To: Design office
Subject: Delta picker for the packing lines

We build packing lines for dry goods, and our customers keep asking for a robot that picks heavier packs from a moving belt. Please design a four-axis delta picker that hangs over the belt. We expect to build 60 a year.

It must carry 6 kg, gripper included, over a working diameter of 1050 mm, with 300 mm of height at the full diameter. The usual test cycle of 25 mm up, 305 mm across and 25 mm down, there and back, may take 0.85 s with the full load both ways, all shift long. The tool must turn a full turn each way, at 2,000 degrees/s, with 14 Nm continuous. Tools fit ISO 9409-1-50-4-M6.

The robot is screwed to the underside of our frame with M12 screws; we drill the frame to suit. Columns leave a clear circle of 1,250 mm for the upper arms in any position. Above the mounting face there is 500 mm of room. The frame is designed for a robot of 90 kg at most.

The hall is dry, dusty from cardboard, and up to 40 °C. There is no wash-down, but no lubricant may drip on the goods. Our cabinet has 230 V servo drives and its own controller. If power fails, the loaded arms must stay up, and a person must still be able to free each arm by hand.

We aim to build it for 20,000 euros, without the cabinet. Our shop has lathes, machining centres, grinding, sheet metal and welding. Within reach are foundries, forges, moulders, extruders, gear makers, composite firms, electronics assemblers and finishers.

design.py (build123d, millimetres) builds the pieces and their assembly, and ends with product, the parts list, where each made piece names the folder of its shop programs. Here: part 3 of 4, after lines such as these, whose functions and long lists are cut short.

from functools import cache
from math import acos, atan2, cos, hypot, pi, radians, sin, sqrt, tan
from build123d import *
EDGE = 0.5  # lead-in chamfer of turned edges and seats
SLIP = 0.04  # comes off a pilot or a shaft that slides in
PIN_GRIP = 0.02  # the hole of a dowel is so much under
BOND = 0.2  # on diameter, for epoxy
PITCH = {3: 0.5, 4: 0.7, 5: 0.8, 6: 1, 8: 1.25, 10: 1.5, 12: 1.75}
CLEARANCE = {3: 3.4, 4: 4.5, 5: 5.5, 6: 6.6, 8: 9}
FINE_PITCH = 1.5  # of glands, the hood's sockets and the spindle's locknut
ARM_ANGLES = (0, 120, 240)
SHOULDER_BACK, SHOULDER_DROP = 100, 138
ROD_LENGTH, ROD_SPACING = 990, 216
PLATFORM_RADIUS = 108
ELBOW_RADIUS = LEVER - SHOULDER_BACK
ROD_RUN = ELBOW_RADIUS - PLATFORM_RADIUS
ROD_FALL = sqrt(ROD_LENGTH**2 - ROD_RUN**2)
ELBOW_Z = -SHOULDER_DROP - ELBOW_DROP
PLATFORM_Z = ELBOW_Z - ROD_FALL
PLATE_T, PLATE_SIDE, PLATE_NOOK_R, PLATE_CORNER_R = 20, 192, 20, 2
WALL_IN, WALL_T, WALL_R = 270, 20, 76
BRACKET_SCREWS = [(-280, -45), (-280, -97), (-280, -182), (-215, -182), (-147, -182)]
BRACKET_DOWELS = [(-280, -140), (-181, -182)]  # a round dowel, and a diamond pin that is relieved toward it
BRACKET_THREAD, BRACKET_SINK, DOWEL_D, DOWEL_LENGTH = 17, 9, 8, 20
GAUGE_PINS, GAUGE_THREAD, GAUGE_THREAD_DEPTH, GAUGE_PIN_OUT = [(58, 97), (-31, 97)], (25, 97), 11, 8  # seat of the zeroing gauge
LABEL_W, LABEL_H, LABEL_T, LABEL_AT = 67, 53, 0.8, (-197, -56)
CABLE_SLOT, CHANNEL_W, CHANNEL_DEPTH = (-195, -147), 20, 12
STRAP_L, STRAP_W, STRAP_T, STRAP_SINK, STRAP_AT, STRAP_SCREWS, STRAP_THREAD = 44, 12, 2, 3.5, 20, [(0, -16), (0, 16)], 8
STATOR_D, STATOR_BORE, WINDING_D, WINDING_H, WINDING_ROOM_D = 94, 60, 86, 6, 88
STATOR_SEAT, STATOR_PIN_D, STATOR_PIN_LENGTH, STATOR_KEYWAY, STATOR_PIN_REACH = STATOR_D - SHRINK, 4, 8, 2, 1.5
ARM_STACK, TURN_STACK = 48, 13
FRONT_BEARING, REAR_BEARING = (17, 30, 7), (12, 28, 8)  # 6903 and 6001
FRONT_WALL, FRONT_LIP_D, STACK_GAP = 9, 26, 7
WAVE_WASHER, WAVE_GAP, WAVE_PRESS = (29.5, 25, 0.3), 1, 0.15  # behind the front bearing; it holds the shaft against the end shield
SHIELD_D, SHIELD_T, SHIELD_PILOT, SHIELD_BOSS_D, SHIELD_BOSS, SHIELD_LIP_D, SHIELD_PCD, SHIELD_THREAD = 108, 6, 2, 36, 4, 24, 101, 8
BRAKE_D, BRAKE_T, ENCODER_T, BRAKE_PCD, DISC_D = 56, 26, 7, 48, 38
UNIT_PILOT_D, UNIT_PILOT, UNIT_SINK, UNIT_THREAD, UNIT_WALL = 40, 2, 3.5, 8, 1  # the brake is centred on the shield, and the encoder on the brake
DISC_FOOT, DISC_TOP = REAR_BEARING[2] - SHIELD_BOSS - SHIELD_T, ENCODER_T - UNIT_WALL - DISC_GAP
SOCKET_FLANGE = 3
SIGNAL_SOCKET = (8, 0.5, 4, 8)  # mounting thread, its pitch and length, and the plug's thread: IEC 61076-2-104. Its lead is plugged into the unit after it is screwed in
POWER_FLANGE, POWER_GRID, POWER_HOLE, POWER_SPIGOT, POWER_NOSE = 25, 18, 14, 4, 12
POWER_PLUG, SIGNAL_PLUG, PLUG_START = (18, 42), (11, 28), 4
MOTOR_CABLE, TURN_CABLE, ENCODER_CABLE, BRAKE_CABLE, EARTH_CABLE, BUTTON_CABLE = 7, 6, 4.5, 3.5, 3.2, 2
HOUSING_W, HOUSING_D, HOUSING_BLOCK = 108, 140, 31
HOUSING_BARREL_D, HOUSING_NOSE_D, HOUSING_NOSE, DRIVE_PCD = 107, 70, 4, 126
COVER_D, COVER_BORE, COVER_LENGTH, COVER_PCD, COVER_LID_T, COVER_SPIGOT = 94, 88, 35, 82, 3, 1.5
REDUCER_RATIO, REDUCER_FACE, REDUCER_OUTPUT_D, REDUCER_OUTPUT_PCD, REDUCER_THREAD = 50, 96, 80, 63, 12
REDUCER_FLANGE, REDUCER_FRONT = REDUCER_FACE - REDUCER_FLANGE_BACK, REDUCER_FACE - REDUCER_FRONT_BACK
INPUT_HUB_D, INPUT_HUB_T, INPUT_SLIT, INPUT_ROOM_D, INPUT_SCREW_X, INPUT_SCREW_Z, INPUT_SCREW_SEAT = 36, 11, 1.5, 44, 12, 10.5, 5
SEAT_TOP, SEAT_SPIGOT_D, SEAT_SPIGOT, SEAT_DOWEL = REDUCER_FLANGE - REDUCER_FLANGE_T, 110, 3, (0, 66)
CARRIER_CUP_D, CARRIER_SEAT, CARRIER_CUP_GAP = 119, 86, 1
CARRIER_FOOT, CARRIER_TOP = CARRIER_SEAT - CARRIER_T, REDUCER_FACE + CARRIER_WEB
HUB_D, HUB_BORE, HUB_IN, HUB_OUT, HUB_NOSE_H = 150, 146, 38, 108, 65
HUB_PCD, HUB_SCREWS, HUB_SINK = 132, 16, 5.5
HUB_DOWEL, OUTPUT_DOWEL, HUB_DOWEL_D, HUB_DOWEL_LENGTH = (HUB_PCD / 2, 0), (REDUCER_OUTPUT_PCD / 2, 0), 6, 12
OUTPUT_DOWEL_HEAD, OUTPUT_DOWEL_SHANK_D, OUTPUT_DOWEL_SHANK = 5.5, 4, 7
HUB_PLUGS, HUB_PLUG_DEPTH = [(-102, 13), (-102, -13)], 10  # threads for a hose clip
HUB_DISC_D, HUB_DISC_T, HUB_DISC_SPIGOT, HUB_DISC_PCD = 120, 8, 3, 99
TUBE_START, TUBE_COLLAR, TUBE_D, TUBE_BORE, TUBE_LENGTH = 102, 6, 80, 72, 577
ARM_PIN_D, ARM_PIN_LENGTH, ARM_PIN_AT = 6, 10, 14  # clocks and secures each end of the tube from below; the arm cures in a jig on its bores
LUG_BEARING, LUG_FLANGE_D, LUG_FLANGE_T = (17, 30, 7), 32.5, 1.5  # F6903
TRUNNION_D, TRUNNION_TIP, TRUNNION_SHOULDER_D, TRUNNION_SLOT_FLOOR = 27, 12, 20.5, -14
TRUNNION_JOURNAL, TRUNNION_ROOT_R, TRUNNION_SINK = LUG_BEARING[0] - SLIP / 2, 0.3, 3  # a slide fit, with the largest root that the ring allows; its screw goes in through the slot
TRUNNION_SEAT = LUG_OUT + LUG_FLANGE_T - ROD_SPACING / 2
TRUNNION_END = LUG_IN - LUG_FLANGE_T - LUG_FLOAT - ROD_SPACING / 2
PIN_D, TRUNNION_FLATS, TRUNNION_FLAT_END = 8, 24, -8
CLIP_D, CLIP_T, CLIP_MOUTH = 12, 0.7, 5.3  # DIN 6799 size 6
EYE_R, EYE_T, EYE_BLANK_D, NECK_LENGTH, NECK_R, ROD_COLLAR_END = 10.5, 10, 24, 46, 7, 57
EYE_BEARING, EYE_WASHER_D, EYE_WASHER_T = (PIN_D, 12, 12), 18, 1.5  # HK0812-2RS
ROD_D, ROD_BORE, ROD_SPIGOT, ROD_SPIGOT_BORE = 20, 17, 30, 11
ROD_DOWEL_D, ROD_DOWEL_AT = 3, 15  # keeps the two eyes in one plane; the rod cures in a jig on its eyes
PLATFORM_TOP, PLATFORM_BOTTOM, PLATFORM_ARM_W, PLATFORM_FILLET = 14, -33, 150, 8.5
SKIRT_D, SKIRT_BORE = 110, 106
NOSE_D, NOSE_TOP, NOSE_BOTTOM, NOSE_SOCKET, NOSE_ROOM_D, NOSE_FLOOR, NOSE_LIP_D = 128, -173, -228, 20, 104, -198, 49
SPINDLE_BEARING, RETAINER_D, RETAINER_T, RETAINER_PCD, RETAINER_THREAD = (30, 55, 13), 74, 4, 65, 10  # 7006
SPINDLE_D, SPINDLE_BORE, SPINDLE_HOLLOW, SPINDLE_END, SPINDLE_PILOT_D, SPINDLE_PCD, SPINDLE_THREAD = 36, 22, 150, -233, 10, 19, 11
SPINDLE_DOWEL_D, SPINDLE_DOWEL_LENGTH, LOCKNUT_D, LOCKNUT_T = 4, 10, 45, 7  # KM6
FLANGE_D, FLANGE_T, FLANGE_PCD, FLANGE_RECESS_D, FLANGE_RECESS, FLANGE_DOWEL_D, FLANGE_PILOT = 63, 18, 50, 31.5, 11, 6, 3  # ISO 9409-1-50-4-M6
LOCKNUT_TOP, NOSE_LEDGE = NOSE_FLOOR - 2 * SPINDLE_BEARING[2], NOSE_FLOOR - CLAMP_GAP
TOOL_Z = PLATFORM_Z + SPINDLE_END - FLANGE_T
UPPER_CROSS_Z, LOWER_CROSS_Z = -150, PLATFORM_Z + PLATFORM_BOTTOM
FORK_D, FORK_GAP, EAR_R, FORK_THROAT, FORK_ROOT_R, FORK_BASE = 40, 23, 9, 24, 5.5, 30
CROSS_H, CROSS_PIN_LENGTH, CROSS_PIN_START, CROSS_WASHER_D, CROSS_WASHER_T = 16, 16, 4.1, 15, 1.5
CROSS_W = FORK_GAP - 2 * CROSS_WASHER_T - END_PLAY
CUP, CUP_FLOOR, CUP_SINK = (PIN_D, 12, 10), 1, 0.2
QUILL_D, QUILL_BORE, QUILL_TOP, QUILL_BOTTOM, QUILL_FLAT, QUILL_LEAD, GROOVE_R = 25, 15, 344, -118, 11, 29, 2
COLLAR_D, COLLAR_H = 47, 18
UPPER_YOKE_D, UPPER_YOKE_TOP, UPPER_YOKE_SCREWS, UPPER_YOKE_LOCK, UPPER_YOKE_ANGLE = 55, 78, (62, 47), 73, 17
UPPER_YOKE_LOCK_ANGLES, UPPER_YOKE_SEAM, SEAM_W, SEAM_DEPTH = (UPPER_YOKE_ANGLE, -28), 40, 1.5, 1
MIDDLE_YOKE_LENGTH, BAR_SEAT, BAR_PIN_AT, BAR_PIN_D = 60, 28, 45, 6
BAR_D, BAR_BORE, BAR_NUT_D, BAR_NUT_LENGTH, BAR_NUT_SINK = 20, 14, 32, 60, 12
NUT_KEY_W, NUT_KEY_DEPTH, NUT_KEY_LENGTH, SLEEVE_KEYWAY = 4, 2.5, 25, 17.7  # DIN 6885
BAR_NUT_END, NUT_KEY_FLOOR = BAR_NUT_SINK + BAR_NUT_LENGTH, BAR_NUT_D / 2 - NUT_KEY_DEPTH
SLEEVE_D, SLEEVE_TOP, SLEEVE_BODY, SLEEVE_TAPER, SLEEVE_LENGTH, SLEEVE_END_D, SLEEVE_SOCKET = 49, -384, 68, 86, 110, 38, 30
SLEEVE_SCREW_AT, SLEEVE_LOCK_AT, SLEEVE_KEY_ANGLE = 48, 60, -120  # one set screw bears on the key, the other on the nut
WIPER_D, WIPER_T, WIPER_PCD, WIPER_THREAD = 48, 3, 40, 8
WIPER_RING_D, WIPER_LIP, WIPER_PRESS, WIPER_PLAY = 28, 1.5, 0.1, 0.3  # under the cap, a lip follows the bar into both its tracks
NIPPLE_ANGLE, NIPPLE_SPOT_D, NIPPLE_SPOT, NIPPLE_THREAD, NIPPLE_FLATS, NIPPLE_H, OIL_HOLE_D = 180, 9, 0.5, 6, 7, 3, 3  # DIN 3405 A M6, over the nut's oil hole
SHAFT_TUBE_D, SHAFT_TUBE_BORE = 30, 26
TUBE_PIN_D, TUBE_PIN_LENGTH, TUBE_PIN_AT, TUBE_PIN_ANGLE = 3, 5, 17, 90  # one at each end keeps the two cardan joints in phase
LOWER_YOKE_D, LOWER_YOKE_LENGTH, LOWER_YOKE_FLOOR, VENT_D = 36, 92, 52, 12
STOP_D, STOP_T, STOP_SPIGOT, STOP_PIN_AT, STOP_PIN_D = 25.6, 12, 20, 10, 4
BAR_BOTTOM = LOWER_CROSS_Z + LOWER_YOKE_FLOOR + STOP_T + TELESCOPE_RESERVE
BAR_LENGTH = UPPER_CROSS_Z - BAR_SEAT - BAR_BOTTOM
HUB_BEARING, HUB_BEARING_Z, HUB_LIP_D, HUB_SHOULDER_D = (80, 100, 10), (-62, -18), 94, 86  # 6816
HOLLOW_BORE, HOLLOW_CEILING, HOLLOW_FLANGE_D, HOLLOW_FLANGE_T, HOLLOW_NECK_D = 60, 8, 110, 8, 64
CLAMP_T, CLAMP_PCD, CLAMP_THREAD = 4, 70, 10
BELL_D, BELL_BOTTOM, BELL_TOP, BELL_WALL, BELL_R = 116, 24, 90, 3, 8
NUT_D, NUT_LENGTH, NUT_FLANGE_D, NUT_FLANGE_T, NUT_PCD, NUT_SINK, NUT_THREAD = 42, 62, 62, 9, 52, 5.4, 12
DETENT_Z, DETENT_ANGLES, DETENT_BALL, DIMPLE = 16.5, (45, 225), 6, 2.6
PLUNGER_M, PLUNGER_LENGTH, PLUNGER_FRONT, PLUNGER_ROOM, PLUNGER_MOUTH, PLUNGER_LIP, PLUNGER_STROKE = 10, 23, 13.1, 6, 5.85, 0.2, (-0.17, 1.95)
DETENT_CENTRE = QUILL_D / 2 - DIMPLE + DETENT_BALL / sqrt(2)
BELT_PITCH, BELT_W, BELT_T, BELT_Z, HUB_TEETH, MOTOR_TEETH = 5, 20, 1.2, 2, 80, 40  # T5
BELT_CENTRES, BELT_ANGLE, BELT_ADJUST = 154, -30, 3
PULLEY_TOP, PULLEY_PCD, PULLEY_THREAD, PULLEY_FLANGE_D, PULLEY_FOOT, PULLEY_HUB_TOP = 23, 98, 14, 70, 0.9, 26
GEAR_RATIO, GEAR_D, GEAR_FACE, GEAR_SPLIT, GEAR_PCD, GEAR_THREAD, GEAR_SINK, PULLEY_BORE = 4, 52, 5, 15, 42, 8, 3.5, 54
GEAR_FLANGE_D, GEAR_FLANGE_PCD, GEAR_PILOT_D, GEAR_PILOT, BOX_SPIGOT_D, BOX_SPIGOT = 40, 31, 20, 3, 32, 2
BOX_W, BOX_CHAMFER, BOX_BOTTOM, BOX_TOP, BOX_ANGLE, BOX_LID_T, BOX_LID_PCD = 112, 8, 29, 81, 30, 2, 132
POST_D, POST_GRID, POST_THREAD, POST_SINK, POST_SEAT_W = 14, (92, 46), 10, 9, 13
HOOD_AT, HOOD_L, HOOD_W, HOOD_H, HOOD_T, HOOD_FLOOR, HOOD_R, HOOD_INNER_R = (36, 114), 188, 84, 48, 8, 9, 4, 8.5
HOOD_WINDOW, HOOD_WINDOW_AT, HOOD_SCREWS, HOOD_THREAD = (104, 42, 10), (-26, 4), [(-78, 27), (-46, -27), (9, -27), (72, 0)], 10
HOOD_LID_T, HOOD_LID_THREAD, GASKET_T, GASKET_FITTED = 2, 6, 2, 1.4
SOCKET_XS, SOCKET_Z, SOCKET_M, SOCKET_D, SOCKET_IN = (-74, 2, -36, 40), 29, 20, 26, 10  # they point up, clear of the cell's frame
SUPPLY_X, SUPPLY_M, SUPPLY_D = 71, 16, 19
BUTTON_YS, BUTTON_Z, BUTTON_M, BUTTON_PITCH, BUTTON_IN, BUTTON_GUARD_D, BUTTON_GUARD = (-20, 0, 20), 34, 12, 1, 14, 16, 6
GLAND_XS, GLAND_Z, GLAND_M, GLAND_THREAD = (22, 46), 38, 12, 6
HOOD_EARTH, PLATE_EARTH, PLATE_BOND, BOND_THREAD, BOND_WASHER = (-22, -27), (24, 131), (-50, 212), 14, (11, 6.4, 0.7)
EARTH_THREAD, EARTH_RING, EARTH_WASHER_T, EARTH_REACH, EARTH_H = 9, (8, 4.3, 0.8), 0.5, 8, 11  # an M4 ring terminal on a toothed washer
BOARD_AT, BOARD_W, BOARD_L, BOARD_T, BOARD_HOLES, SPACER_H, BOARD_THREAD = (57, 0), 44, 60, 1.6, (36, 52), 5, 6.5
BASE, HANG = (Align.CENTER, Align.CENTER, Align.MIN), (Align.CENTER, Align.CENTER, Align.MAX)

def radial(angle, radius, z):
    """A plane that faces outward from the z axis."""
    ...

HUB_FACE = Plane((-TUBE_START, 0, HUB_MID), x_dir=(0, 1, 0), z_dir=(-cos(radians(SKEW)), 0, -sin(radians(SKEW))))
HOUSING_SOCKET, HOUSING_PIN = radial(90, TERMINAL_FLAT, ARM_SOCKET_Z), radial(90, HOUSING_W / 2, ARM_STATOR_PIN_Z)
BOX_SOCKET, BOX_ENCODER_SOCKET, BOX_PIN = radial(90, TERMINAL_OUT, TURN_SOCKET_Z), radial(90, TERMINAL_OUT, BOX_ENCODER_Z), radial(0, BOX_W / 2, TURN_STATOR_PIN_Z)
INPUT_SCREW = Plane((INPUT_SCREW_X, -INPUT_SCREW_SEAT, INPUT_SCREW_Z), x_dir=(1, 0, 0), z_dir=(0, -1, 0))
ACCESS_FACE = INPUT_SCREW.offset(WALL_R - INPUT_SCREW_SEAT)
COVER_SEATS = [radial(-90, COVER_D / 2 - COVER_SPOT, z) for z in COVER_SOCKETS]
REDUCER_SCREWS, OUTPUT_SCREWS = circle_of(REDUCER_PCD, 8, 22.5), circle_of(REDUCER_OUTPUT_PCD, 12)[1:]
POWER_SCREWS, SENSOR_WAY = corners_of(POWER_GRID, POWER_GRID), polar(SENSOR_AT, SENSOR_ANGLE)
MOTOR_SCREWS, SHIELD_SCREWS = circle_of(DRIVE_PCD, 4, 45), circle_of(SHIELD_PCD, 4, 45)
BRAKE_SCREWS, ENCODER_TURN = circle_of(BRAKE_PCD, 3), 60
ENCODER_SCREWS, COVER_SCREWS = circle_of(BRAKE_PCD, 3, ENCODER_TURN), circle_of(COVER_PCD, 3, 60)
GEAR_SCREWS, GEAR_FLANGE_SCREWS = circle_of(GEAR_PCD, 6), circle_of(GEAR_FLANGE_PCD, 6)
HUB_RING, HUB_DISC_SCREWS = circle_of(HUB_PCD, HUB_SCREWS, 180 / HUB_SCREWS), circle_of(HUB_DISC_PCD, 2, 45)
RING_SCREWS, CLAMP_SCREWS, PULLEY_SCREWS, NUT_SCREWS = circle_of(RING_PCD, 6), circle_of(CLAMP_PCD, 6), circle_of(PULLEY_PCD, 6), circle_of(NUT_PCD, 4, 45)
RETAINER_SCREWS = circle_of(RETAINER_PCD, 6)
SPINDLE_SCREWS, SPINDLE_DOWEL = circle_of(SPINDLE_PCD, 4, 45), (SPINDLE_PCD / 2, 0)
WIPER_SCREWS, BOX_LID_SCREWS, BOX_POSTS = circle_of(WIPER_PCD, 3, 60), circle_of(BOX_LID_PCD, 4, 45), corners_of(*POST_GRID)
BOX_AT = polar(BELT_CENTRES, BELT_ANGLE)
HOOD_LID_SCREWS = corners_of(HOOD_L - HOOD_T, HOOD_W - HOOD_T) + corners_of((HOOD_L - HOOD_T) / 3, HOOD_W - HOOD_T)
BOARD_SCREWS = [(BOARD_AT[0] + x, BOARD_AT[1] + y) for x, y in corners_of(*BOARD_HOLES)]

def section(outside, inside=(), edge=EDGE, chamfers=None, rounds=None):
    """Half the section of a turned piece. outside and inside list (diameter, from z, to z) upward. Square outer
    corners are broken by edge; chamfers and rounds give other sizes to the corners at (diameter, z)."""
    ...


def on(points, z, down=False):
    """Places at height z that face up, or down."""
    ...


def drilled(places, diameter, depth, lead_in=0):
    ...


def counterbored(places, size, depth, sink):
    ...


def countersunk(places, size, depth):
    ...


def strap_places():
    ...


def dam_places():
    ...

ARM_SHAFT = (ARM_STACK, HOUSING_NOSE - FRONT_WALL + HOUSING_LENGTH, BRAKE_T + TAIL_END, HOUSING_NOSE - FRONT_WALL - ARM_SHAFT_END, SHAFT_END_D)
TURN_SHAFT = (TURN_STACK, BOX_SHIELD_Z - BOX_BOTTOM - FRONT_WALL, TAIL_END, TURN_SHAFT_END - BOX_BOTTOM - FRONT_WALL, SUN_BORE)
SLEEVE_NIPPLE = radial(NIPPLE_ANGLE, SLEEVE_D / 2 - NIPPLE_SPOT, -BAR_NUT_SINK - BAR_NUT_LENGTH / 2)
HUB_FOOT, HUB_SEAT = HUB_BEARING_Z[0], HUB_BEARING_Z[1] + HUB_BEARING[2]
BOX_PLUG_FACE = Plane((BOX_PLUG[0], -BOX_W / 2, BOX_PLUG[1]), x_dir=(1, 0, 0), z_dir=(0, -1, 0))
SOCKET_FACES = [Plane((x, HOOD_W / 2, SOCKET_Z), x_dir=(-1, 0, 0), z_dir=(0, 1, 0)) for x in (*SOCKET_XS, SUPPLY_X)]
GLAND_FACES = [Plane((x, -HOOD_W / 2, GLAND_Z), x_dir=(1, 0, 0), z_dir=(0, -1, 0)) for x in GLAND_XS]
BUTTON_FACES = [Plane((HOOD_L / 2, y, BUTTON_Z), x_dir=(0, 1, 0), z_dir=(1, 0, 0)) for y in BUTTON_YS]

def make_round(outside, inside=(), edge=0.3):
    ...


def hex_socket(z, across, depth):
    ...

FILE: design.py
@cache
def make_earth_lug():
    with BuildPart() as lug:
        with BuildSketch():
            with Locations((EARTH_REACH / 2, 0)):
                SlotCenterToCenter(EARTH_REACH, EARTH_CABLE + 2)
            Circle(EARTH_RING[0] / 2)
            Circle(EARTH_RING[1] / 2, mode=Mode.SUBTRACT)
        extrude(amount=EARTH_RING[2])
        with Locations((EARTH_REACH, 0)):
            Cylinder(EARTH_CABLE / 2 + 0.75, EARTH_H, align=BASE)
        drilled(on([(EARTH_REACH, 0)], EARTH_H), EARTH_CABLE, EARTH_H / 2)
    return lug.part


@cache
def make_wave_washer():
    rise, half = (WAVE_GAP - WAVE_WASHER[2]) / 2 + WAVE_PRESS, WAVE_WASHER[0] / 2 + 0.1
    with BuildPart() as washer:
        with BuildSketch(Plane.XZ):
            with BuildLine():
                ThreePointArc((-half, -rise), (0, rise), (half, -rise))
            trace(line_width=WAVE_WASHER[2])
        extrude(amount=half, both=True)
        Cylinder(WAVE_WASHER[0] / 2, 4 * WAVE_GAP, mode=Mode.INTERSECT)
        Cylinder(WAVE_WASHER[1] / 2, 4 * WAVE_GAP, mode=Mode.SUBTRACT)
    return washer.part


@cache
def make_plunger():
    with BuildPart() as plunger:
        revolve(section([(PLUNGER_M, 0, PLUNGER_LENGTH)], [(PLUNGER_MOUTH, 0, PLUNGER_LIP), (DETENT_BALL + 0.1, PLUNGER_LIP, PLUNGER_ROOM), (0, PLUNGER_ROOM, PLUNGER_LENGTH)], edge=0), Axis.Z)
        hex_socket(PLUNGER_LENGTH, PLUNGER_M / 2, PLUNGER_M / 2)
    return plunger.part


@cache
def make_plunger_ball():
    with BuildPart() as ball:
        Sphere(DETENT_BALL / 2)
    return ball.part


@cache
def make_gland():
    with BuildPart() as gland:
        revolve(section([(GLAND_M, -GLAND_THREAD, 3), (GLAND_M + 2, 3, 15)], chamfers={(GLAND_M + 2, 15): 2}), Axis.Z)
        with BuildSketch():
            RegularPolygon(7.5, 6, major_radius=False)
        extrude(amount=3)
        Hole(TURN_CABLE / 2 + 0.2)
    return gland.part


@cache
def make_panel_socket(size, pitch, length, nose):
    with BuildPart() as socket:
        revolve(section([(size, -length, 1), (nose - 1, 1, PLUG_START), (nose, PLUG_START, SOCKET_FLANGE + nose)], edge=0.2), Axis.Z)
        with BuildSketch():
            RegularPolygon((size + 3) / 2, 6, major_radius=False)
        extrude(amount=SOCKET_FLANGE)
    return socket.part


@cache
def make_power_socket():
    with BuildPart() as socket:
        revolve(section([(POWER_HOLE - BOND, -POWER_SPIGOT, 1), (POWER_NOSE - 1, 1, PLUG_START), (POWER_NOSE, PLUG_START, SOCKET_FLANGE + POWER_NOSE)], edge=0.2), Axis.Z)
        with BuildSketch():
            RectangleRounded(POWER_FLANGE, POWER_FLANGE, (POWER_FLANGE - POWER_GRID) / 2)
        extrude(amount=SOCKET_FLANGE)
        drilled(on(POWER_SCREWS, SOCKET_FLANGE), CLEARANCE[3], SOCKET_FLANGE)
    return socket.part


def make_plug(diameter, length, nose):
    neck, seat, end = PLUG_START + 0.7 * length, SOCKET_FLANGE + nose, PLUG_START + length
    return make_round(((diameter, PLUG_START, neck), (0.6 * diameter, neck, end)), ((nose, PLUG_START, seat), (0, seat, end)))


@cache
def make_angled_socket(size, body):
    """Its head turns on its threaded foot, and is locked pointing along y."""
    reach = body - 4
    with BuildPart() as socket:
        revolve(section([(size, -SOCKET_IN, 0), (body, 0, 4), (body - 6, 4, reach)], edge=0.3), Axis.Z)
        with Locations(Plane((0, body, reach), z_dir=(0, 1, 0))):
            Cylinder((body - 3) / 2, 1.5 * body, align=HANG)
            Cylinder((body - 7) / 2, body / 2, align=HANG, mode=Mode.SUBTRACT)
    return socket.part

def make_button():
    return make_round(((BUTTON_M, -BUTTON_IN, 0), (BUTTON_GUARD_D, 0, BUTTON_GUARD)), ((0, -BUTTON_IN, BUTTON_GUARD / 2), (BUTTON_M, BUTTON_GUARD / 2, BUTTON_GUARD)))


@cache
def make_locknut():
    with BuildPart() as nut:
        revolve(section([(LOCKNUT_D, 0, LOCKNUT_T - 2.5), (LOCKNUT_D - 7, LOCKNUT_T)], [(SPINDLE_BEARING[0], 0, LOCKNUT_T)]), Axis.Z)
        with PolarLocations(LOCKNUT_D / 2, 4):
            Box(4, 5, 2 * LOCKNUT_T, mode=Mode.SUBTRACT)
    return nut.part


def spline_section(diameter, play=0):
    """A ball spline's section, with its two ball tracks; with play, the bore of its nut."""
    with BuildSketch() as outline:
        Circle(diameter / 2 + play)
        with Locations((diameter / 2 + 0.5, 0), (-diameter / 2 - 0.5, 0)):
            Circle(GROOVE_R - play, mode=Mode.SUBTRACT)
    return outline.sketch


@cache
def make_quill():
    length, flank = QUILL_TOP - QUILL_BOTTOM, QUILL_D / 2 + 1
    with BuildPart() as turn:
        with BuildSketch(Plane.XZ):
            Polygon((QUILL_D / 2 - 0.6, 0), (flank, -3), (flank, 3), align=None)
        sweep(path=Edge.make_helix(QUILL_LEAD, QUILL_LEAD, QUILL_D / 2), is_frenet=True)
    with BuildPart() as quill:
        with Locations((0, 0, QUILL_BOTTOM)):
            Cylinder(QUILL_D / 2, length, align=BASE, rotation=(0, 0, 180))
        for i in range(int((QUILL_TOP - COLLAR_H - BELL_TOP) // QUILL_LEAD)):  # the helical grease groove
            with Locations((0, 0, BELL_TOP + i * QUILL_LEAD)):
                add(turn.part, mode=Mode.SUBTRACT)
        with Locations(*[(side * (QUILL_D / 2 + 0.5), 0, QUILL_BOTTOM) for side in (1, -1)]):
            Cylinder(GROOVE_R, length, align=BASE, mode=Mode.SUBTRACT)
        flats = [radial(UPPER_YOKE_ANGLE - 90, QUILL_FLAT, UPPER_CROSS_Z + z) for z in UPPER_YOKE_SCREWS] + [radial(-90, QUILL_FLAT, QUILL_TOP - COLLAR_H / 2)]
        with Locations(*flats):
            Box(QUILL_D, 8.2, QUILL_D, align=BASE, mode=Mode.SUBTRACT)
        with Locations(*[radial(angle, QUILL_D / 2, DETENT_Z) for angle in DETENT_ANGLES]):
            Cone(0, DIMPLE, DIMPLE, align=HANG, mode=Mode.SUBTRACT)
        drilled([Pos(0, 0, QUILL_TOP)], QUILL_BORE, length)
        revolve(section([(QUILL_D + 2, QUILL_BOTTOM, QUILL_BOTTOM + EDGE)], [(QUILL_D - 2 * EDGE, QUILL_BOTTOM), (QUILL_D, QUILL_BOTTOM + EDGE)], edge=0), Axis.Z, mode=Mode.SUBTRACT)
        revolve(section([(QUILL_D + 2, QUILL_TOP - 2, QUILL_TOP)], [(QUILL_D, QUILL_TOP - 2), (QUILL_D - 2, QUILL_TOP)], edge=0), Axis.Z, mode=Mode.SUBTRACT)  # leads into the nut
    return quill.part


@cache
def make_quill_nut():
    with BuildPart() as nut:
        revolve(section([(NUT_D, -NUT_LENGTH, 0), (NUT_FLANGE_D, 0, NUT_FLANGE_T)]), Axis.Z)
        extrude(spline_section(QUILL_D, SLIP / 2), NUT_LENGTH, both=True, mode=Mode.SUBTRACT)
        counterbored(on(NUT_SCREWS, NUT_FLANGE_T), 5, NUT_FLANGE_T, NUT_SINK)
    return nut.part


@cache
def make_bar():
    with BuildPart() as bar:
        revolve(section([(BAR_D, 0, BAR_LENGTH)], [(BAR_BORE, 0, BAR_LENGTH)]), Axis.Z)
        with Locations(*[(side * (BAR_D / 2 + 0.5), 0) for side in (1, -1)]):
            Cylinder(GROOVE_R, BAR_LENGTH, align=BASE, mode=Mode.SUBTRACT)
        drilled([radial(90, BAR_D / 2, STOP_PIN_AT)], STOP_PIN_D - PIN_GRIP, BAR_D)
        drilled([radial(90, BAR_D / 2, BAR_LENGTH + BAR_SEAT - BAR_PIN_AT)], BAR_PIN_D, BAR_D)
    return bar.part


@cache
def make_bar_nut():
    with BuildPart() as nut:
        revolve(section([(BAR_NUT_D, -BAR_NUT_LENGTH, 0)]), Axis.Z)
        extrude(spline_section(BAR_D, SLIP / 2), -BAR_NUT_LENGTH, mode=Mode.SUBTRACT)
        with BuildSketch(radial(SLEEVE_KEY_ANGLE, NUT_KEY_FLOOR, -BAR_NUT_LENGTH / 2)):
            SlotOverall(NUT_KEY_LENGTH, NUT_KEY_W - PIN_GRIP, rotation=90)
        extrude(amount=NUT_KEY_DEPTH, mode=Mode.SUBTRACT)
        drilled([radial(SLEEVE_KEY_ANGLE + NIPPLE_ANGLE, BAR_NUT_D / 2, -BAR_NUT_LENGTH / 2)], OIL_HOLE_D, BAR_NUT_D / 2)
    return nut.part


@cache
def make_bar_wiper():
    with BuildPart() as wiper:
        Cylinder((WIPER_RING_D + WIPER_PRESS) / 2, BAR_NUT_SINK, align=BASE)
        extrude(spline_section(BAR_D, -WIPER_PRESS), BAR_NUT_SINK, mode=Mode.SUBTRACT)
        extrude(spline_section(BAR_D, WIPER_PLAY), BAR_NUT_SINK - WIPER_LIP, mode=Mode.SUBTRACT)
    return wiper.part


@cache
def make_grease_nipple():
    with BuildPart() as nipple:
        with BuildSketch():
            RegularPolygon(NIPPLE_FLATS / 2, 6, major_radius=False)
        extrude(amount=NIPPLE_H)
        Cylinder(3, NIPPLE_THREAD, align=HANG)
        drilled([Pos(0, 0, NIPPLE_H)], OIL_HOLE_D / 2, NIPPLE_H + NIPPLE_THREAD, lead_in=2)
    return nipple.part


def pulley_radius(teeth):
    return teeth * BELT_PITCH / (2 * pi) - 0.42


def pulley_outline(teeth):
    radius = pulley_radius(teeth)
    with BuildSketch(Plane.XY.offset(BELT_Z - 0.3)) as outline:
        Circle(radius)
        with PolarLocations(radius, teeth):
            Polygon((-1.25, -0.9), (0.5, -1.7), (0.5, 1.7), (-1.25, 0.9), align=None, mode=Mode.SUBTRACT)
    return outline.sketch


@cache
def make_hub_pulley():
    with BuildPart() as pulley:
        extrude(pulley_outline(HUB_TEETH), PULLEY_TOP - BELT_Z + 0.3)
        drilled([Pos(0, 0, PULLEY_TOP)], HUB_SHOULDER_D, PULLEY_TOP, EDGE)
        drilled(on(PULLEY_SCREWS, PULLEY_TOP), 5, PULLEY_THREAD)
    return pulley.part


@cache
def make_motor_pulley():
    with BuildPart() as pulley:
        extrude(pulley_outline(MOTOR_TEETH), BELT_W + 0.6)
        revolve(section([(PULLEY_FLANGE_D, PULLEY_FOOT, BELT_Z - 0.3)], edge=0), Axis.Z)
        revolve(section([(PULLEY_FLANGE_D, BELT_Z + BELT_W + 0.3, PULLEY_HUB_TOP)], edge=0), Axis.Z)
        drilled([Pos(0, 0, PULLEY_HUB_TOP)], PULLEY_BORE, PULLEY_HUB_TOP - GEAR_FACE, EDGE)
        drilled([Pos(0, 0, GEAR_FACE)], GEAR_PILOT_D, GEAR_FACE, EDGE)
        countersunk(on(GEAR_FLANGE_SCREWS, PULLEY_FOOT, down=True), 4, GEAR_FACE - PULLEY_FOOT)
    return pulley.part


def belt_loop(grow):
    large, small = pulley_radius(HUB_TEETH) + grow, pulley_radius(MOTOR_TEETH) + grow
    lean = (large - small) / BELT_CENTRES
    rise = sqrt(1 - lean**2)
    with BuildSketch(Plane.XY.offset(BELT_Z)) as loop:
        with BuildLine():
            a, b = (large * lean, large * rise), (BELT_CENTRES + small * lean, small * rise)
            ThreePointArc(a, (-large, 0), (a[0], -a[1]))
            Line((a[0], -a[1]), (b[0], -b[1]))
            ThreePointArc((b[0], -b[1]), (BELT_CENTRES + small, 0), b)
            Line(b, a)
        make_face()
    return loop.sketch


@cache
def make_belt():
    with BuildPart() as belt:
        extrude(belt_loop(BELT_T), BELT_W, dir=(0, 0, 1))
        extrude(belt_loop(0.02), BELT_W, dir=(0, 0, 1), mode=Mode.SUBTRACT)
    return belt.part


# ---- Where the copies stand. The tool face is at z = 0.
HEAD = Pos(0, 0, -TOOL_Z)
FLIP = Rot(180, 0, 0)
ARMS = [HEAD * Rot(0, 0, angle) for angle in ARM_ANGLES]
DRIVES = [arm * Plane((-WALL_IN, -SHOULDER_BACK, -SHOULDER_DROP), x_dir=(0, -1, 0), z_dir=(-1, 0, 0)).location for arm in ARMS]
BRACKET_DIAMOND, OUTPUT_DIAMOND = (DOWEL_D, DOWEL_LENGTH / 2, DOWEL_D, DOWEL_LENGTH / 2), (HUB_DOWEL_D, OUTPUT_DOWEL_HEAD, OUTPUT_DOWEL_SHANK_D, OUTPUT_DOWEL_SHANK)
BRACKET_PIN = Plane((*BRACKET_DOWELS[1], -PLATE_T), x_dir=Vector(BRACKET_DOWELS[0]) - Vector(BRACKET_DOWELS[1]), z_dir=(0, 0, 1))
ELBOWS = [arm * Pos(0, ELBOW_RADIUS, ELBOW_Z) for arm in ARMS]
PLATFORM = HEAD * Pos(0, 0, PLATFORM_Z)
BOX = HEAD * Pos(*BOX_AT) * Rot(0, 0, BOX_ANGLE)
HOOD = HEAD * Pos(*HOOD_AT)
BOARD = HOOD * Pos(*BOARD_AT, HOOD_FLOOR + SPACER_H)
ARM_MOTORS = [drive * Pos(0, 0, HOUSING_NOSE - FRONT_WALL) * FLIP for drive in DRIVES]
TURN_MOTOR = BOX * Pos(0, 0, BOX_BOTTOM + FRONT_WALL)
MOTORS = list(zip(ARM_MOTORS + [TURN_MOTOR], [ARM_SHAFT] * 3 + [TURN_SHAFT]))
SHIELDS = [motor * Pos(0, 0, sizes[1]) for motor, sizes in MOTORS]
BRAKES = [shield * Pos(0, 0, SHIELD_T) for shield in SHIELDS[:3]]
ENCODERS = [brake * Pos(0, 0, BRAKE_T) for brake in BRAKES] + [SHIELDS[3] * Pos(0, 0, SHIELD_T)]
ENCODER_CASES = [encoder * Rot(0, 0, ENCODER_TURN) for encoder in ENCODERS[:3]] + ENCODERS[3:]
ARM_TUBES = [drive * HUB_FACE.offset(TUBE_COLLAR).location for drive in DRIVES]
# A rod joint's frame: z outward along the trunnion, x along the rod, y along the pin. Each rod has its elbow joint, then its platform joint.
JOINTS = [arm * Plane((side * ROD_SPACING / 2, y, z), x_dir=(0, way * ROD_RUN, way * ROD_FALL), z_dir=(side, 0, 0)).location
          for arm in ARMS for side in (1, -1) for y, z, way in ((ELBOW_RADIUS, ELBOW_Z, -1), (PLATFORM_RADIUS, PLATFORM_Z, 1))]
ROD_ENDS = [joint * Plane((0, 0, 0), x_dir=(0, 0, 1), z_dir=(1, 0, 0)).location for joint in JOINTS]
# Every rod pin has its head on the outer, lower side of its rod
ROD_PINS = [Plane(joint.position, x_dir=-Plane(joint).z_dir, z_dir=Vector(0, ROD_FALL, -ROD_RUN).rotate(Axis.Z, ARM_ANGLES[j // 4])).location for j, joint in enumerate(JOINTS)]
CROSSES = [HEAD * Pos(0, 0, z) for z in (UPPER_CROSS_Z, LOWER_CROSS_Z)]
YOKES = [CROSSES[0], CROSSES[0] * Rot(0, 0, 90) * FLIP, CROSSES[1] * Rot(0, 0, 90), CROSSES[1]]
BAR_NUT, BAR = HEAD * Pos(0, 0, SLEEVE_TOP - BAR_NUT_SINK), HEAD * Pos(0, 0, BAR_BOTTOM)
SLEEVE, SHAFT_TUBE = HEAD * Pos(0, 0, SLEEVE_TOP) * Rot(0, 0, SLEEVE_KEY_ANGLE), CROSSES[1] * Pos(0, 0, LOWER_YOKE_FLOOR)
TOOL_FLANGE = PLATFORM * Pos(0, 0, SPINDLE_END)
SHAFT_TUBE_LENGTH = SLEEVE_TOP - SLEEVE_LENGTH + SLEEVE_SOCKET - LOWER_CROSS_Z - LOWER_YOKE_FLOOR
SKIRT_LENGTH = PLATFORM_BOTTOM - NOSE_TOP + NOSE_SOCKET
ROD_TUBE_LENGTH = ROD_LENGTH - 2 * ROD_COLLAR_END
WASHER_T = 1.6


def each(frames, *places):
    """Every place, in every frame; a number is a height."""
    frames = frames if isinstance(frames, list) else [frames]
    return [frame * (Pos(0, 0, at) if isinstance(at, (int, float)) else getattr(at, "location", at)) for frame in frames for at in places]


def made(finish="anodised aluminium", material="aluminium 6061-T6"):
    return {"material": material, "finish": finish}


def bought(name, finish=None, grams=None, threads=None, material=None):
    return {key: value for key, value in dict(bought=name, finish=finish, grams=grams, threads=threads, material=material).items() if value}


def thread(points, size, start, end, male=False, pitch=None):
    return [{"male": male, "d": size, "pitch": pitch or PITCH[size], "from": [x, y, start], "to": [x, y, end]} for x, y in points]


def panel_socket(name, sizes, grams):
    size, pitch, length, nose = sizes
    return bought(name, "nickel", grams, thread(AXIS, size, 0, -length, True, pitch) + thread(AXIS, nose, SOCKET_FLANGE + nose, PLUG_START, True, 1), "brass")


def cable_plug(name, nose, grams):
    return bought(name, "black plastic", grams, thread(AXIS, nose, PLUG_START, SOCKET_FLANGE + nose, pitch=1))


def diamond_pin(diameter, head, shank_d, shank, grams):
    return bought(f"hardened diamond locating pin, head {diameter} f7 x {head:g}, shank {shank_d} m6 x {shank:g}", "steel", grams, material="hardened steel")


def carbon(outside, bore, length, plies=""):
    grams = round(pi / 4 * (outside**2 - bore**2) * length * 0.00155)
    return bought(f"roll-wrapped carbon fibre tube {outside} x {bore}, {plies}cut to {length:.0f}", "#4b4c47 plastic", grams, material="carbon fibre")


LUG_SEATS = each(JOINTS, Pos(0, 0, TRUNNION_SEAT) * FLIP, TRUNNION_END)
FRONT_SEATS = [motor * Pos(0, 0, -FRONT_BEARING[2]) for motor, _ in MOTORS]
REAR_SEATS = each(SHIELDS, -SHIELD_BOSS)
SPINDLE_SEATS = each(PLATFORM, LOCKNUT_TOP, LOCKNUT_TOP + SPINDLE_BEARING[2])
HUB_SEATS = each(HEAD, *HUB_BEARING_Z)
SOCKETS, GLANDS, BUTTONS = each(HOOD, *SOCKET_FACES), each(HOOD, *GLAND_FACES), each(HOOD, *BUTTON_FACES)
POWER_SEATS = each(DRIVES, HOUSING_SOCKET) + each(BOX, BOX_SOCKET)
BRAKE_SEATS, ENCODER_SEATS = each(BRAKES, COVER_SEATS[0]), each(BRAKES, COVER_SEATS[1]) + each(BOX, BOX_ENCODER_SOCKET)
PLUNGERS = each(HEAD, *[radial(angle, PLUNGER_FRONT, DETENT_Z) for angle in DETENT_ANGLES])
STATOR_PIN_FOOT, CUP_MOUTH = STATOR_D / 2 - STATOR_PIN_REACH, FORK_GAP / 2 + CUP_SINK
EARTHS = [HEAD * Pos(*PLATE_EARTH) * Rot(0, 0, -90), HOOD * Pos(*HOOD_EARTH, HOOD_FLOOR)]
EARTH_LUGS = each(EARTHS, EARTH_WASHER_T)
AXIS = [(0, 0)]
BLACK, STRONG = "#1c1c1c anodised aluminium", "aluminium 7075-T6"
# The reducers come without a motor adapter, and the motors are wound to order. Their sizes are those of their class
REDUCER = f"two-stage planetary flange reducer, size 110, {REDUCER_RATIO}:1, 330 Nm rated, 590 Nm peak, 430 Nm tilting, with 14 mm clamp hub, tapered roller output bearings and lip seals"
GEAR = f"single-stage planetary flange reducer, size 50, {GEAR_RATIO}:1, 30 Nm peak, with crossed roller output bearing"
PLUNGER = "heavy spring plunger M10 x 23 with 6 mm ball, 66 to 104 N"
ARM_MOTOR = f"potted frameless servo motor 94 x {ARM_STACK}, 230 V 2000 W, 6.3 Nm rated, 20 Nm peak, 4000 rpm, with a PT1000 in the winding as thermal protector"
TURN_MOTOR_KIT = "potted frameless servo motor 94 x 13, 230 V 750 W, 2 Nm rated, 6.2 Nm peak, with a PT1000 in the winding as thermal protector"
BRAKE, ENCODER = "permanent-magnet power-off holding brake 56 x 26, 24 V 12 W, 6 Nm, with encoder flange", "inductive absolute kit encoder 56 x 7, 19 bit multiturn, 5 V, with input for a winding sensor"
FRONT_BEARING_NAME, REAR_BEARING_NAME = "shielded ball bearing 6903-2Z", "shielded ball bearing 6001-2Z"
LUG_BEARING_NAME, SPINDLE_BEARING_NAME, HUB_BEARING_NAME = "flanged ball bearing F6903-2RS", "sealed angular contact ball bearing 7006", "thin-section ball bearing 6816-2RS"

# Each piece: where its copies stand, and what it is. Every screw and nut that turns or swings, and every set screw, is fitted with medium threadlocker.
PIECES = {
    "Head plate": ([HEAD], made()),
    "Bracket": (DRIVES, made()),
    "Bracket dowel": (each(ARMS, *on(BRACKET_DOWELS[:1], -PLATE_T - DOWEL_LENGTH / 2)), bought("ISO2338 8x20")),
    "Bracket diamond pin": (each(ARMS, BRACKET_PIN), diamond_pin(*BRACKET_DIAMOND, 6)),
    "Bracket screw": (each(ARMS, *on(BRACKET_SCREWS, -BRACKET_SINK)), bought("ISO4762 M8x25")),
    "Gauge pin": (each(DRIVES, *on(GAUGE_PINS, WALL_T + GAUGE_PIN_OUT - DOWEL_LENGTH)), bought("ISO2338 8x20")),
    "Gauge plug": (each(DRIVES, *on([GAUGE_THREAD], WALL_T)), bought("ISO4026 M8x8", "blackened steel")),
    "Rating plate": (each(HEAD, Pos(LABEL_AT[0], -PLATE_SIDE, LABEL_AT[1]) * Rot(90, 0, 0)), made(BLACK, "aluminium 5052-H32")),
    "Cable strap": (each(HEAD, *strap_places()), made(material="aluminium 5052-H32")),
    "Cord grip": (each(each(HEAD, *strap_places()), STRAP_SINK - CHANNEL_DEPTH), bought("split rubber cable grommet 20 x 12 x 9.7, for three leads", "black rubber", material="rubber")),
    "Channel dam": (each(HEAD, *dam_places()), bought("split rubber cable grommet 20 x 12 x 13.2, for three leads", "black rubber", material="rubber")),
    "Strap screw": (each(each(HEAD, *strap_places()), *on(STRAP_SCREWS, STRAP_T)), bought("ISO7380 M3x8")),
    "Reducer seat": (DRIVES, made(BLACK)),
    "Reducer case": (DRIVES, bought(REDUCER, "blackened steel", 3850, material="steel")),
    "Reducer output": (DRIVES, bought(REDUCER, "steel", 1950, thread(OUTPUT_SCREWS, 6, REDUCER_FACE, REDUCER_FACE - REDUCER_THREAD), "steel")),
    "Reducer input": (DRIVES, bought(REDUCER, "steel", 180, [{"male": False, "d": 5, "pitch": PITCH[5], "from": [INPUT_SCREW_X, INPUT_SLIT / 2, INPUT_SCREW_Z], "to": [INPUT_SCREW_X, INPUT_HUB_D / 3, INPUT_SCREW_Z]}], "steel")),
    "Input screw": (each(DRIVES, INPUT_SCREW), bought("ISO4762 M5x16")),
    "Access plug": (each(DRIVES, ACCESS_FACE), bought("ISO4026 M12x12", "stainless steel")),
    "Reducer dowel": (each(DRIVES, *on([SEAT_DOWEL], WALL_T - DOWEL_LENGTH / 2)), bought("ISO2338 8x20")),
    "Reducer screw": (each(DRIVES, *on(REDUCER_SCREWS, REDUCER_FLANGE)), bought("ISO4762 M5x60")),
    "Motor housing": (DRIVES, made()),
    "Motor screw": (each(DRIVES, *on(MOTOR_SCREWS, -HOUSING_BLOCK, down=True)), bought("ISO4762 M5x45", "blackened steel")),
    "Rotor shaft": (ARM_MOTORS, made("steel", "alloy steel 42CrMo4")),
    "Drive shaft": ([TURN_MOTOR], made("steel", "alloy steel 42CrMo4")),
    "Front bearing inner": (FRONT_SEATS, bought(FRONT_BEARING_NAME, "steel", 7, material="steel")),
    "Front bearing outer": (FRONT_SEATS, bought(FRONT_BEARING_NAME, "steel", 11, material="steel")),
    "Wave washer": (each(FRONT_SEATS, -WAVE_GAP / 2), {**bought("bearing preload wave washer 25 x 29.5 x 0.3, 2.5 high free", "steel", 0.45, material="spring steel"), "flexible": True}),
    "Rear bearing inner": (REAR_SEATS, bought(REAR_BEARING_NAME, "steel", 8, material="steel")),
    "Rear bearing outer": (REAR_SEATS, bought(REAR_BEARING_NAME, "steel", 14, material="steel")),
    "Arm stator": (each(ARM_MOTORS, Pos(0, 0, STACK_GAP) * Rot(0, 0, -90)), bought(ARM_MOTOR, "copper", 1420, material="steel")),
    "Arm rotor": (each(ARM_MOTORS, STACK_GAP), bought(ARM_MOTOR, "steel", 480, material="steel")),
    "Turn stator": (each(TURN_MOTOR, STACK_GAP), bought(TURN_MOTOR_KIT, "copper", 520, material="steel")),
    "Turn rotor": (each(TURN_MOTOR, STACK_GAP), bought(TURN_MOTOR_KIT, "steel", 130, material="steel")),
    "Stator pin": (each(DRIVES, HOUSING_PIN.offset(STATOR_PIN_FOOT - HOUSING_W / 2)) + each(BOX, BOX_PIN.offset(STATOR_PIN_FOOT - BOX_W / 2)), bought("ISO2338 4x8")),
    "End shield": (SHIELDS, made()),
    "Shield screw": (each(SHIELDS, *on(SHIELD_SCREWS, SHIELD_T)), bought("ISO4762 M3x12")),
    "Brake magnet": (BRAKES, bought(BRAKE, "zinc steel", 250, thread(ENCODER_SCREWS, 3, BRAKE_T, BRAKE_T - UNIT_THREAD), "steel")),
    "Brake disc": (BRAKES, bought(BRAKE, "steel", 90, material="steel")),
    "Encoder case": (ENCODER_CASES, bought(ENCODER, "dark green plastic", 20)),
    "Encoder disc": (ENCODERS, bought(ENCODER, "aluminium", 10)),
    "Brake screw": (each(BRAKES, *on(BRAKE_SCREWS, BRAKE_T - UNIT_SINK)), bought("ISO4762 M3x30")),
    "Encoder screw": (each(ENCODER_CASES, *on(BRAKE_SCREWS, ENCODER_T - UNIT_SINK)), bought("ISO4762 M3x10")),
    "Tail screw": (each(ENCODERS, DISC_TOP), bought("ISO10642 M4x12")),
    "Brake cover": (BRAKES, made(BLACK)),
    "Cover lid": (each(BRAKES, COVER_LENGTH), made()),
    "Cover screw": (each(BRAKES, *on(COVER_SCREWS, COVER_LENGTH + COVER_LID_T)), bought("ISO4762 M3x45")),
    "Power socket": (POWER_SEATS, bought("K-coded M12 socket with 25 mm square flange and seal, 630 V 16 A, crimp contacts, with leading earth contact bonded to its shell", "nickel", 28,
                                         thread(AXIS, POWER_NOSE, SOCKET_FLANGE + POWER_NOSE, PLUG_START, True, 1), "brass")),
    "Socket screw": (each(POWER_SEATS, *on(POWER_SCREWS, SOCKET_FLANGE)), bought("ISO4762 M3x8")),
    "Power plug": (POWER_SEATS, cable_plug("K-coded M12 cable plug, 630 V 16 A, shielded", POWER_NOSE, 25)),
    "Brake socket": (BRAKE_SEATS, panel_socket("keyed M8 panel socket, 3 poles, 24 V 4 A", SIGNAL_SOCKET, 6)),
    "Brake plug": (BRAKE_SEATS, cable_plug("keyed M8 cable plug, 3 poles, 24 V 4 A", SIGNAL_SOCKET[3], 6)),
    "Encoder socket": (ENCODER_SEATS, panel_socket("keyed M8 panel socket, 8 poles, 30 V 1.5 A", SIGNAL_SOCKET, 6)),
    "Encoder plug": (ENCODER_SEATS, cable_plug("keyed M8 cable plug, 8 poles, 30 V 1.5 A, shielded", SIGNAL_SOCKET[3], 6)),
    "Hub carrier": (DRIVES, made(material=STRONG)),
    "Output dowel": (each(DRIVES, *on([OUTPUT_DOWEL], REDUCER_FACE, down=True)), diamond_pin(*OUTPUT_DIAMOND, 1.5)),
    "Output screw": (each(DRIVES, *on(OUTPUT_SCREWS, CARRIER_TOP)), bought("ISO4762 M6x16")),
    "Arm hub": (DRIVES, made()),
    "Hub dowel": (each(DRIVES, *on([HUB_DOWEL], CARRIER_SEAT - HUB_DOWEL_LENGTH / 2)), bought("ISO2338 6x12")),
    "Hub screw": (each(DRIVES, *on(HUB_RING, HUB_OUT - HUB_SINK)), bought("ISO4762 M5x25", "blackened steel")),
    "Hub plug": (each(DRIVES, *on(HUB_PLUGS, HUB_OUT)), bought("ISO4026 M5x8", "blackened steel")),
    "Hub disc": (each(DRIVES, HUB_OUT), made(BLACK)),
    "Disc screw": (each(DRIVES, *on(HUB_DISC_SCREWS, HUB_OUT + HUB_DISC_T)), bought("ISO10642 M5x20", "stainless steel")),
    "Arm tube": (ARM_TUBES, carbon(TUBE_D, TUBE_BORE, TUBE_LENGTH, "0 and 45 degree plies, E 140 GPa, G 20 GPa, drilled in line and ")),
    "Arm pin": (each(ARM_TUBES, *[radial(180, TUBE_D / 2 - ARM_PIN_LENGTH, z) for z in (ARM_PIN_AT, TUBE_LENGTH - ARM_PIN_AT)]), bought("ISO2338 6x10", "stainless steel")),
    "Elbow": (ELBOWS, made()),
    "Lug bearing inner": (LUG_SEATS, bought(LUG_BEARING_NAME, "steel", 7, material="steel")),
    "Lug bearing outer": (LUG_SEATS, bought(LUG_BEARING_NAME, "steel", 12, material="steel")),
    "Trunnion": (JOINTS, made(material=STRONG)),
    "Lug spacer": (each(JOINTS, TRUNNION_END + LUG_BEARING[2]), made("aluminium", STRONG)),
    "Lug nut": (each(JOINTS, *on(AXIS, TRUNNION_END, down=True)), made(material=STRONG)),
    "Trunnion screw": (each(JOINTS, TRUNNION_SLOT_FLOOR - TRUNNION_SINK), bought("ISO4762 M6x60", "stainless steel")),
    "Rod end": (ROD_ENDS, made(BLACK, STRONG)),
    "Rod bearing": (each(ROD_ENDS, radial(90, -EYE_BEARING[2] / 2, 0)), bought("sealed drawn cup needle bearing HK0812-2RS", "steel", 3.3, material="steel")),
    "Rod washer": (each(ROD_ENDS, radial(90, EYE_T / 2, 0), radial(-90, EYE_T / 2, 0)), bought("polymer thrust washer 12 x 18 x 1.5", "dark grey plastic")),
    "Rod pin": (ROD_PINS, bought("hardened and ground headed pivot pin 8 h5, 24 grip, with groove for DIN 6799", "steel", 11, material="hardened steel")),
    "Pin clip": (each(ROD_PINS, -TRUNNION_FLATS / 2 - CLIP_T), bought("DIN6799 6", "stainless steel")),
    "Rod tube": (each(ROD_ENDS[::2], ROD_COLLAR_END), carbon(ROD_D, ROD_BORE, ROD_TUBE_LENGTH, "lengthwise plies, E 140 GPa, drilled in line and ")),
    "Rod dowel": (each(ROD_ENDS, radial(90, -ROD_D / 2, ROD_COLLAR_END + ROD_DOWEL_AT)), bought("ISO2338 3x20", "stainless steel")),
    "Platform": ([PLATFORM], made()),
    "Skirt tube": (each(PLATFORM, PLATFORM_BOTTOM - SKIRT_LENGTH), carbon(SKIRT_D, SKIRT_BORE, SKIRT_LENGTH)),
    "Nose": ([PLATFORM], made()),
    "Spindle bearing inner": (SPINDLE_SEATS, bought(SPINDLE_BEARING_NAME, "steel", 40, material="steel")),
    "Spindle bearing outer": (SPINDLE_SEATS, bought(SPINDLE_BEARING_NAME, "steel", 80, material="steel")),
    "Bearing retainer": (each(PLATFORM, NOSE_FLOOR), made()),

    "Retainer screw": (each(PLATFORM, *on(RETAINER_SCREWS, NOSE_FLOOR + RETAINER_T)), bought("ISO4762 M4x12")),
    "Tool spindle": (YOKES[3:], made(material=STRONG)),
    "Locknut": (each(PLATFORM, LOCKNUT_TOP - LOCKNUT_T), bought("bearing nut KM6, M30 x 1.5", "steel", 42, thread(AXIS, SPINDLE_BEARING[0], 0, LOCKNUT_T, pitch=FINE_PITCH), "steel")),
    "Tool flange": ([TOOL_FLANGE], made(material=STRONG)),
    "Flange dowel": (each(TOOL_FLANGE, *on([SPINDLE_DOWEL], 1 - SPINDLE_DOWEL_LENGTH / 2)), bought("ISO2338 4x10")),
    "Flange screw": (each(TOOL_FLANGE, *on(SPINDLE_SCREWS, FLANGE_RECESS - FLANGE_T, down=True)), bought("ISO4762 M5x16")),
    "Upper yoke": (YOKES[:1], made(material=STRONG)),
    "Middle yoke": (YOKES[1:2], made(material=STRONG)),
    "Lower yoke": (YOKES[2:3], made(material=STRONG)),
    "Needle cup": (each(YOKES, radial(0, CUP_MOUTH, 0), radial(180, CUP_MOUTH, 0)), bought("closed-end drawn cup needle bearing 8 x 12 x 10, with lip seal, greased for life", "steel", 4, material="steel")),
    "Cross washer": (each(YOKES, radial(0, CROSS_W / 2, 0), radial(180, CROSS_W / 2, 0)), bought("polymer thrust washer 8 x 15 x 1.5", "dark grey plastic")),
    "Cross block": (CROSSES, made("blackened steel", "alloy steel 42CrMo4")),
    "Cross pin": (each(YOKES, radial(0, CROSS_PIN_START, 0), radial(180, CROSS_PIN_START, 0)), bought("hardened dowel pin ISO 8734 8 x 16", "steel", 6, material="hardened steel")),
    "Quill": ([HEAD], bought("hollow ball spline shaft 25 x 462, ends machined to order", "#6b6b6b steel", 1100, material="hardened steel")),
    "Quill nut": (each(HEAD, BELL_TOP), bought("flanged ball spline nut 25, 42 x 71, with wipers", "steel", 520, material="steel")),
    "Plunger": (PLUNGERS, bought(PLUNGER, "blackened steel", 9, thread(AXIS, PLUNGER_M, PLUNGER_LENGTH, 0, True), "steel")),
    "Plunger ball": (each(PLUNGERS, DETENT_CENTRE - PLUNGER_FRONT), bought(PLUNGER, "steel", 0.9, material="hardened steel")),
    "Nut screw": (each(HEAD, *on(NUT_SCREWS, BELL_TOP + NUT_FLANGE_T - NUT_SINK)), bought("ISO4762 M5x16")),
    "Yoke set screw": (each(YOKES[0], *[radial(UPPER_YOKE_ANGLE - 90, QUILL_FLAT + 16, z) for z in UPPER_YOKE_SCREWS]), bought("ISO4026 M8x16", "blackened steel")),
    "Yoke lock screw": (each(YOKES[0], *[radial(angle - 90, QUILL_D / 2 + 12, UPPER_YOKE_LOCK) for angle in UPPER_YOKE_LOCK_ANGLES]), bought("ISO4026 M4x12", "blackened steel")),
    "Collar": (each(HEAD, QUILL_TOP - COLLAR_H), made()),
    "Collar set screw": (each(HEAD, radial(-90, QUILL_FLAT + 12, QUILL_TOP - COLLAR_H / 2)), bought("ISO4026 M8x12", "blackened steel")),
    "Spline bar": ([BAR], bought("hollow ball spline shaft 20 x 708, ends machined to order", "stainless steel", 840, material="hardened steel")),
    "Bar pin": (each(YOKES[1], radial(0, -35 / 2, BAR_PIN_AT)), bought("ISO2338 6x35")),
    "Bar stop": ([BAR], made("white plastic", "acetal (POM)")),
    "Stop pin": (each(BAR, radial(90, -18 / 2, STOP_PIN_AT)), bought("ISO2338 4x18")),
    "Sleeve": ([SLEEVE], made()),
    "Bar nut": ([BAR_NUT], bought("cylindrical ball spline nut 20, 32 x 60, with keyway, oil hole and a seal at each end", "steel", 200, material="steel")),
    "Nut key": (each(BAR_NUT, radial(SLEEVE_KEY_ANGLE, NUT_KEY_FLOOR, -BAR_NUT_LENGTH / 2)), bought("parallel key DIN 6885 A 4 x 4 x 25", "steel", 3, material="steel")),
    "Sleeve set screw": (each(SLEEVE, radial(0, NUT_KEY_FLOOR + NUT_KEY_W + 6, -SLEEVE_SCREW_AT)), bought("ISO4026 M6x6", "blackened steel")),
    "Sleeve lock screw": (each(SLEEVE, radial(0, BAR_NUT_D / 2 + 8, -SLEEVE_LOCK_AT)), bought("ISO4026 M4x8", "blackened steel")),
    "Grease nipple": (each(SLEEVE, SLEEVE_NIPPLE), bought("flush grease nipple DIN 3405 A M6 x 1", "stainless steel", 2, thread(AXIS, 6, 0, -NIPPLE_THREAD, True), "steel")),
    "Bar wiper": ([BAR_NUT], bought("profiled lip wiper for ball spline 20, 28 x 12", "black rubber", material="rubber")),
    "Wiper cap": ([SLEEVE], made("dark grey plastic", "acetal (POM)")),
    "Wiper screw": (each(SLEEVE, *on(WIPER_SCREWS, WIPER_T)), bought("ISO10642 M3x10")),
    "Shaft tube": ([SHAFT_TUBE], carbon(SHAFT_TUBE_D, SHAFT_TUBE_BORE, SHAFT_TUBE_LENGTH, "45 degree plies, drilled in line and ")),
    "Tube pin": (each(SHAFT_TUBE, *[radial(TUBE_PIN_ANGLE, SHAFT_TUBE_BORE / 2 + 0.1, z) for z in (SHAFT_TUBE_LENGTH - TUBE_PIN_AT, TUBE_PIN_AT)]), bought("ISO2338 3x5", "stainless steel")),
    "Bearing housing": ([HEAD], made()),
    "Hub bearing inner": (HUB_SEATS, bought(HUB_BEARING_NAME, "steel", 55, material="steel")),
    "Hub bearing outer": (HUB_SEATS, bought(HUB_BEARING_NAME, "steel", 100, material="steel")),
    "Outer spacer": (each(HEAD, HUB_FOOT + HUB_BEARING[2]), made("aluminium")),
    "Inner spacer": (each(HEAD, HUB_FOOT + HUB_BEARING[2]), made("aluminium")),
    "Red ring": ([HEAD], made("#c8201e anodised aluminium")),
    "Ring screw": (each(HEAD, *on(RING_SCREWS, HUB_FOOT, down=True)), bought("ISO4762 M6x60", "stainless steel")),
    "Hollow hub": ([HEAD], made()),
    "Clamp ring": (each(HEAD, Pos(0, 0, HUB_FOOT) * FLIP), made()),
    "Clamp screw": (each(HEAD, *on(CLAMP_SCREWS, HUB_FOOT - CLAMP_T, down=True)), bought("ISO10642 M4x12")),
    "Hub pulley": ([HEAD], bought("timing pulley T5, 80 teeth, bored 86 H7 and tapped", "aluminium", 370, thread(PULLEY_SCREWS, 5, PULLEY_TOP, PULLEY_TOP - PULLEY_THREAD), "aluminium")),
    "Pulley screw": (each(HEAD, *on(PULLEY_SCREWS, PULLEY_TOP + HOLLOW_FLANGE_T)), bought("ISO4762 M5x20")),
    "Bell": ([HEAD], made()),
    "Belt": (each(HEAD, Rot(0, 0, BELT_ANGLE)), bought("steel-corded polyurethane timing belt 20 T5 / 615", "#7a3238 rubber", 30, material="rubber")),
    "Motor pulley": ([BOX], bought("flanged timing pulley T5, 40 teeth, bored 54 as a cup, with 20 H7 pilot and six holes", "#4a2a2c anodised aluminium", 82, material="aluminium")),
    "Cup screw": (each(BOX, *on(GEAR_FLANGE_SCREWS, PULLEY_FOOT, down=True)), bought("ISO10642 M4x10")),
    "Gear case": ([BOX], bought(GEAR, "blackened steel", 220, thread(GEAR_SCREWS, 3, BOX_BOTTOM, BOX_BOTTOM - GEAR_THREAD), "steel")),
    "Gear output": ([BOX], bought(GEAR, "steel", 110, thread(GEAR_FLANGE_SCREWS, 4, GEAR_FACE, GEAR_FACE + GEAR_THREAD), "steel")),
    "Gear sun": ([BOX], bought(GEAR, "steel", 13, material="steel")),
    "Gear screw": (each(BOX, *on(GEAR_SCREWS, BOX_BOTTOM + FRONT_WALL - GEAR_SINK)), bought("ISO4762 M3x12")),
    "Drive box": ([BOX], made()),
    "Box plug": (each(BOX, BOX_PLUG_FACE), bought("ISO4026 M6x5", "blackened steel")),
    "Drive lid": (each(BOX, BOX_TOP), made(material="aluminium 5052-H32")),
    "Lid screw": (each(BOX, *on(BOX_LID_SCREWS, BOX_TOP + BOX_LID_T)), bought("ISO7380 M3x8")),
    "Post": (each(BOX, *on(BOX_POSTS, 0)), made("blackened steel", "free-cutting steel 11SMnPb30")),
    "Post washer": (each(BOX, *on(BOX_POSTS, POST_SINK - PLATE_T - WASHER_T)), bought("ISO7089 M6")),
    "Post screw": (each(BOX, *on(BOX_POSTS, POST_SINK - PLATE_T - WASHER_T, down=True)), bought("ISO4762 M6x50")),
    "Hood": ([HOOD], made()),
    "Hood screw": (each(HOOD, *on(HOOD_SCREWS, HOOD_FLOOR)), bought("ISO7380 M4x16")),
    "Hood gasket": (each(HOOD, HOOD_H + (GASKET_FITTED - GASKET_T) / 2), made("black rubber", "foam")),  # closed-cell EPDM
    "Hood lid": (each(HOOD, HOOD_H + GASKET_FITTED), made(material="aluminium 5052-H32")),  # bare under its screws, which earth it
    "Hood lid screw": (each(HOOD, *on(HOOD_LID_SCREWS, HOOD_H + GASKET_FITTED + HOOD_LID_T)), bought("ISO7380 M3x8")),
    "Gland": (GLANDS, bought("EMC cable gland M12 x 1.5, for 3.5 to 7 mm", "nickel", 14, thread(AXIS, GLAND_M, 0, -GLAND_THREAD, True, FINE_PITCH), "brass")),
    "Motor socket": (SOCKETS[:4], bought("keyed M23 hybrid servo socket, angled and rotatable, IP67, 630 V 28 A, with earth and encoder contacts", "nickel", 110, thread(AXIS, SOCKET_M, 0, -SOCKET_IN, True, FINE_PITCH), "zinc")),
    "Supply socket": (SOCKETS[4:], bought("keyed M12 panel socket, angled and rotatable, IP67, 5 poles, 24 V 4 A", "nickel", 40, thread(AXIS, SUPPLY_M, 0, -SOCKET_IN, True, FINE_PITCH), "zinc")),
    "Release button": (BUTTONS, bought("sealed momentary push button M12, sunk in a guard ring, 24 V 2 A", "stainless steel", 12, thread(AXIS, BUTTON_M, 0, -BUTTON_IN, True, BUTTON_PITCH))),
    "Earth washer": (EARTHS, bought("toothed lock washer DIN 6797 A 4.3", "zinc steel", 0.14, material="steel")),
    "Earth lug": (EARTH_LUGS, bought("right-angle ring terminal M4, for 2.5 mm2", "nickel", 1.6, material="copper")),
    "Earth screw": (each(EARTH_LUGS, EARTH_RING[2]), bought("ISO4762 M4x8")),
    "Bonding washer": (each(HEAD, Pos(*PLATE_BOND)), bought("toothed lock washer DIN 6797 A 6.4", "zinc steel", 0.35, material="steel")),
    "Bonding screw": (each(HEAD, Pos(*PLATE_BOND, BOND_WASHER[2])), bought("ISO4762 M6x12")),
    "Brake board": ([BOARD], made("green", "FR4")),
    "Board spacer": (each(HOOD, *on(BOARD_SCREWS, HOOD_FLOOR)), bought("nylon spacer 6 x 3.2 x 5", "white plastic")),
    "Board screw": (each(HOOD, *on(BOARD_SCREWS, HOOD_FLOOR + SPACER_H + BOARD_T)), bought("ISO4762 M3x12")),
}
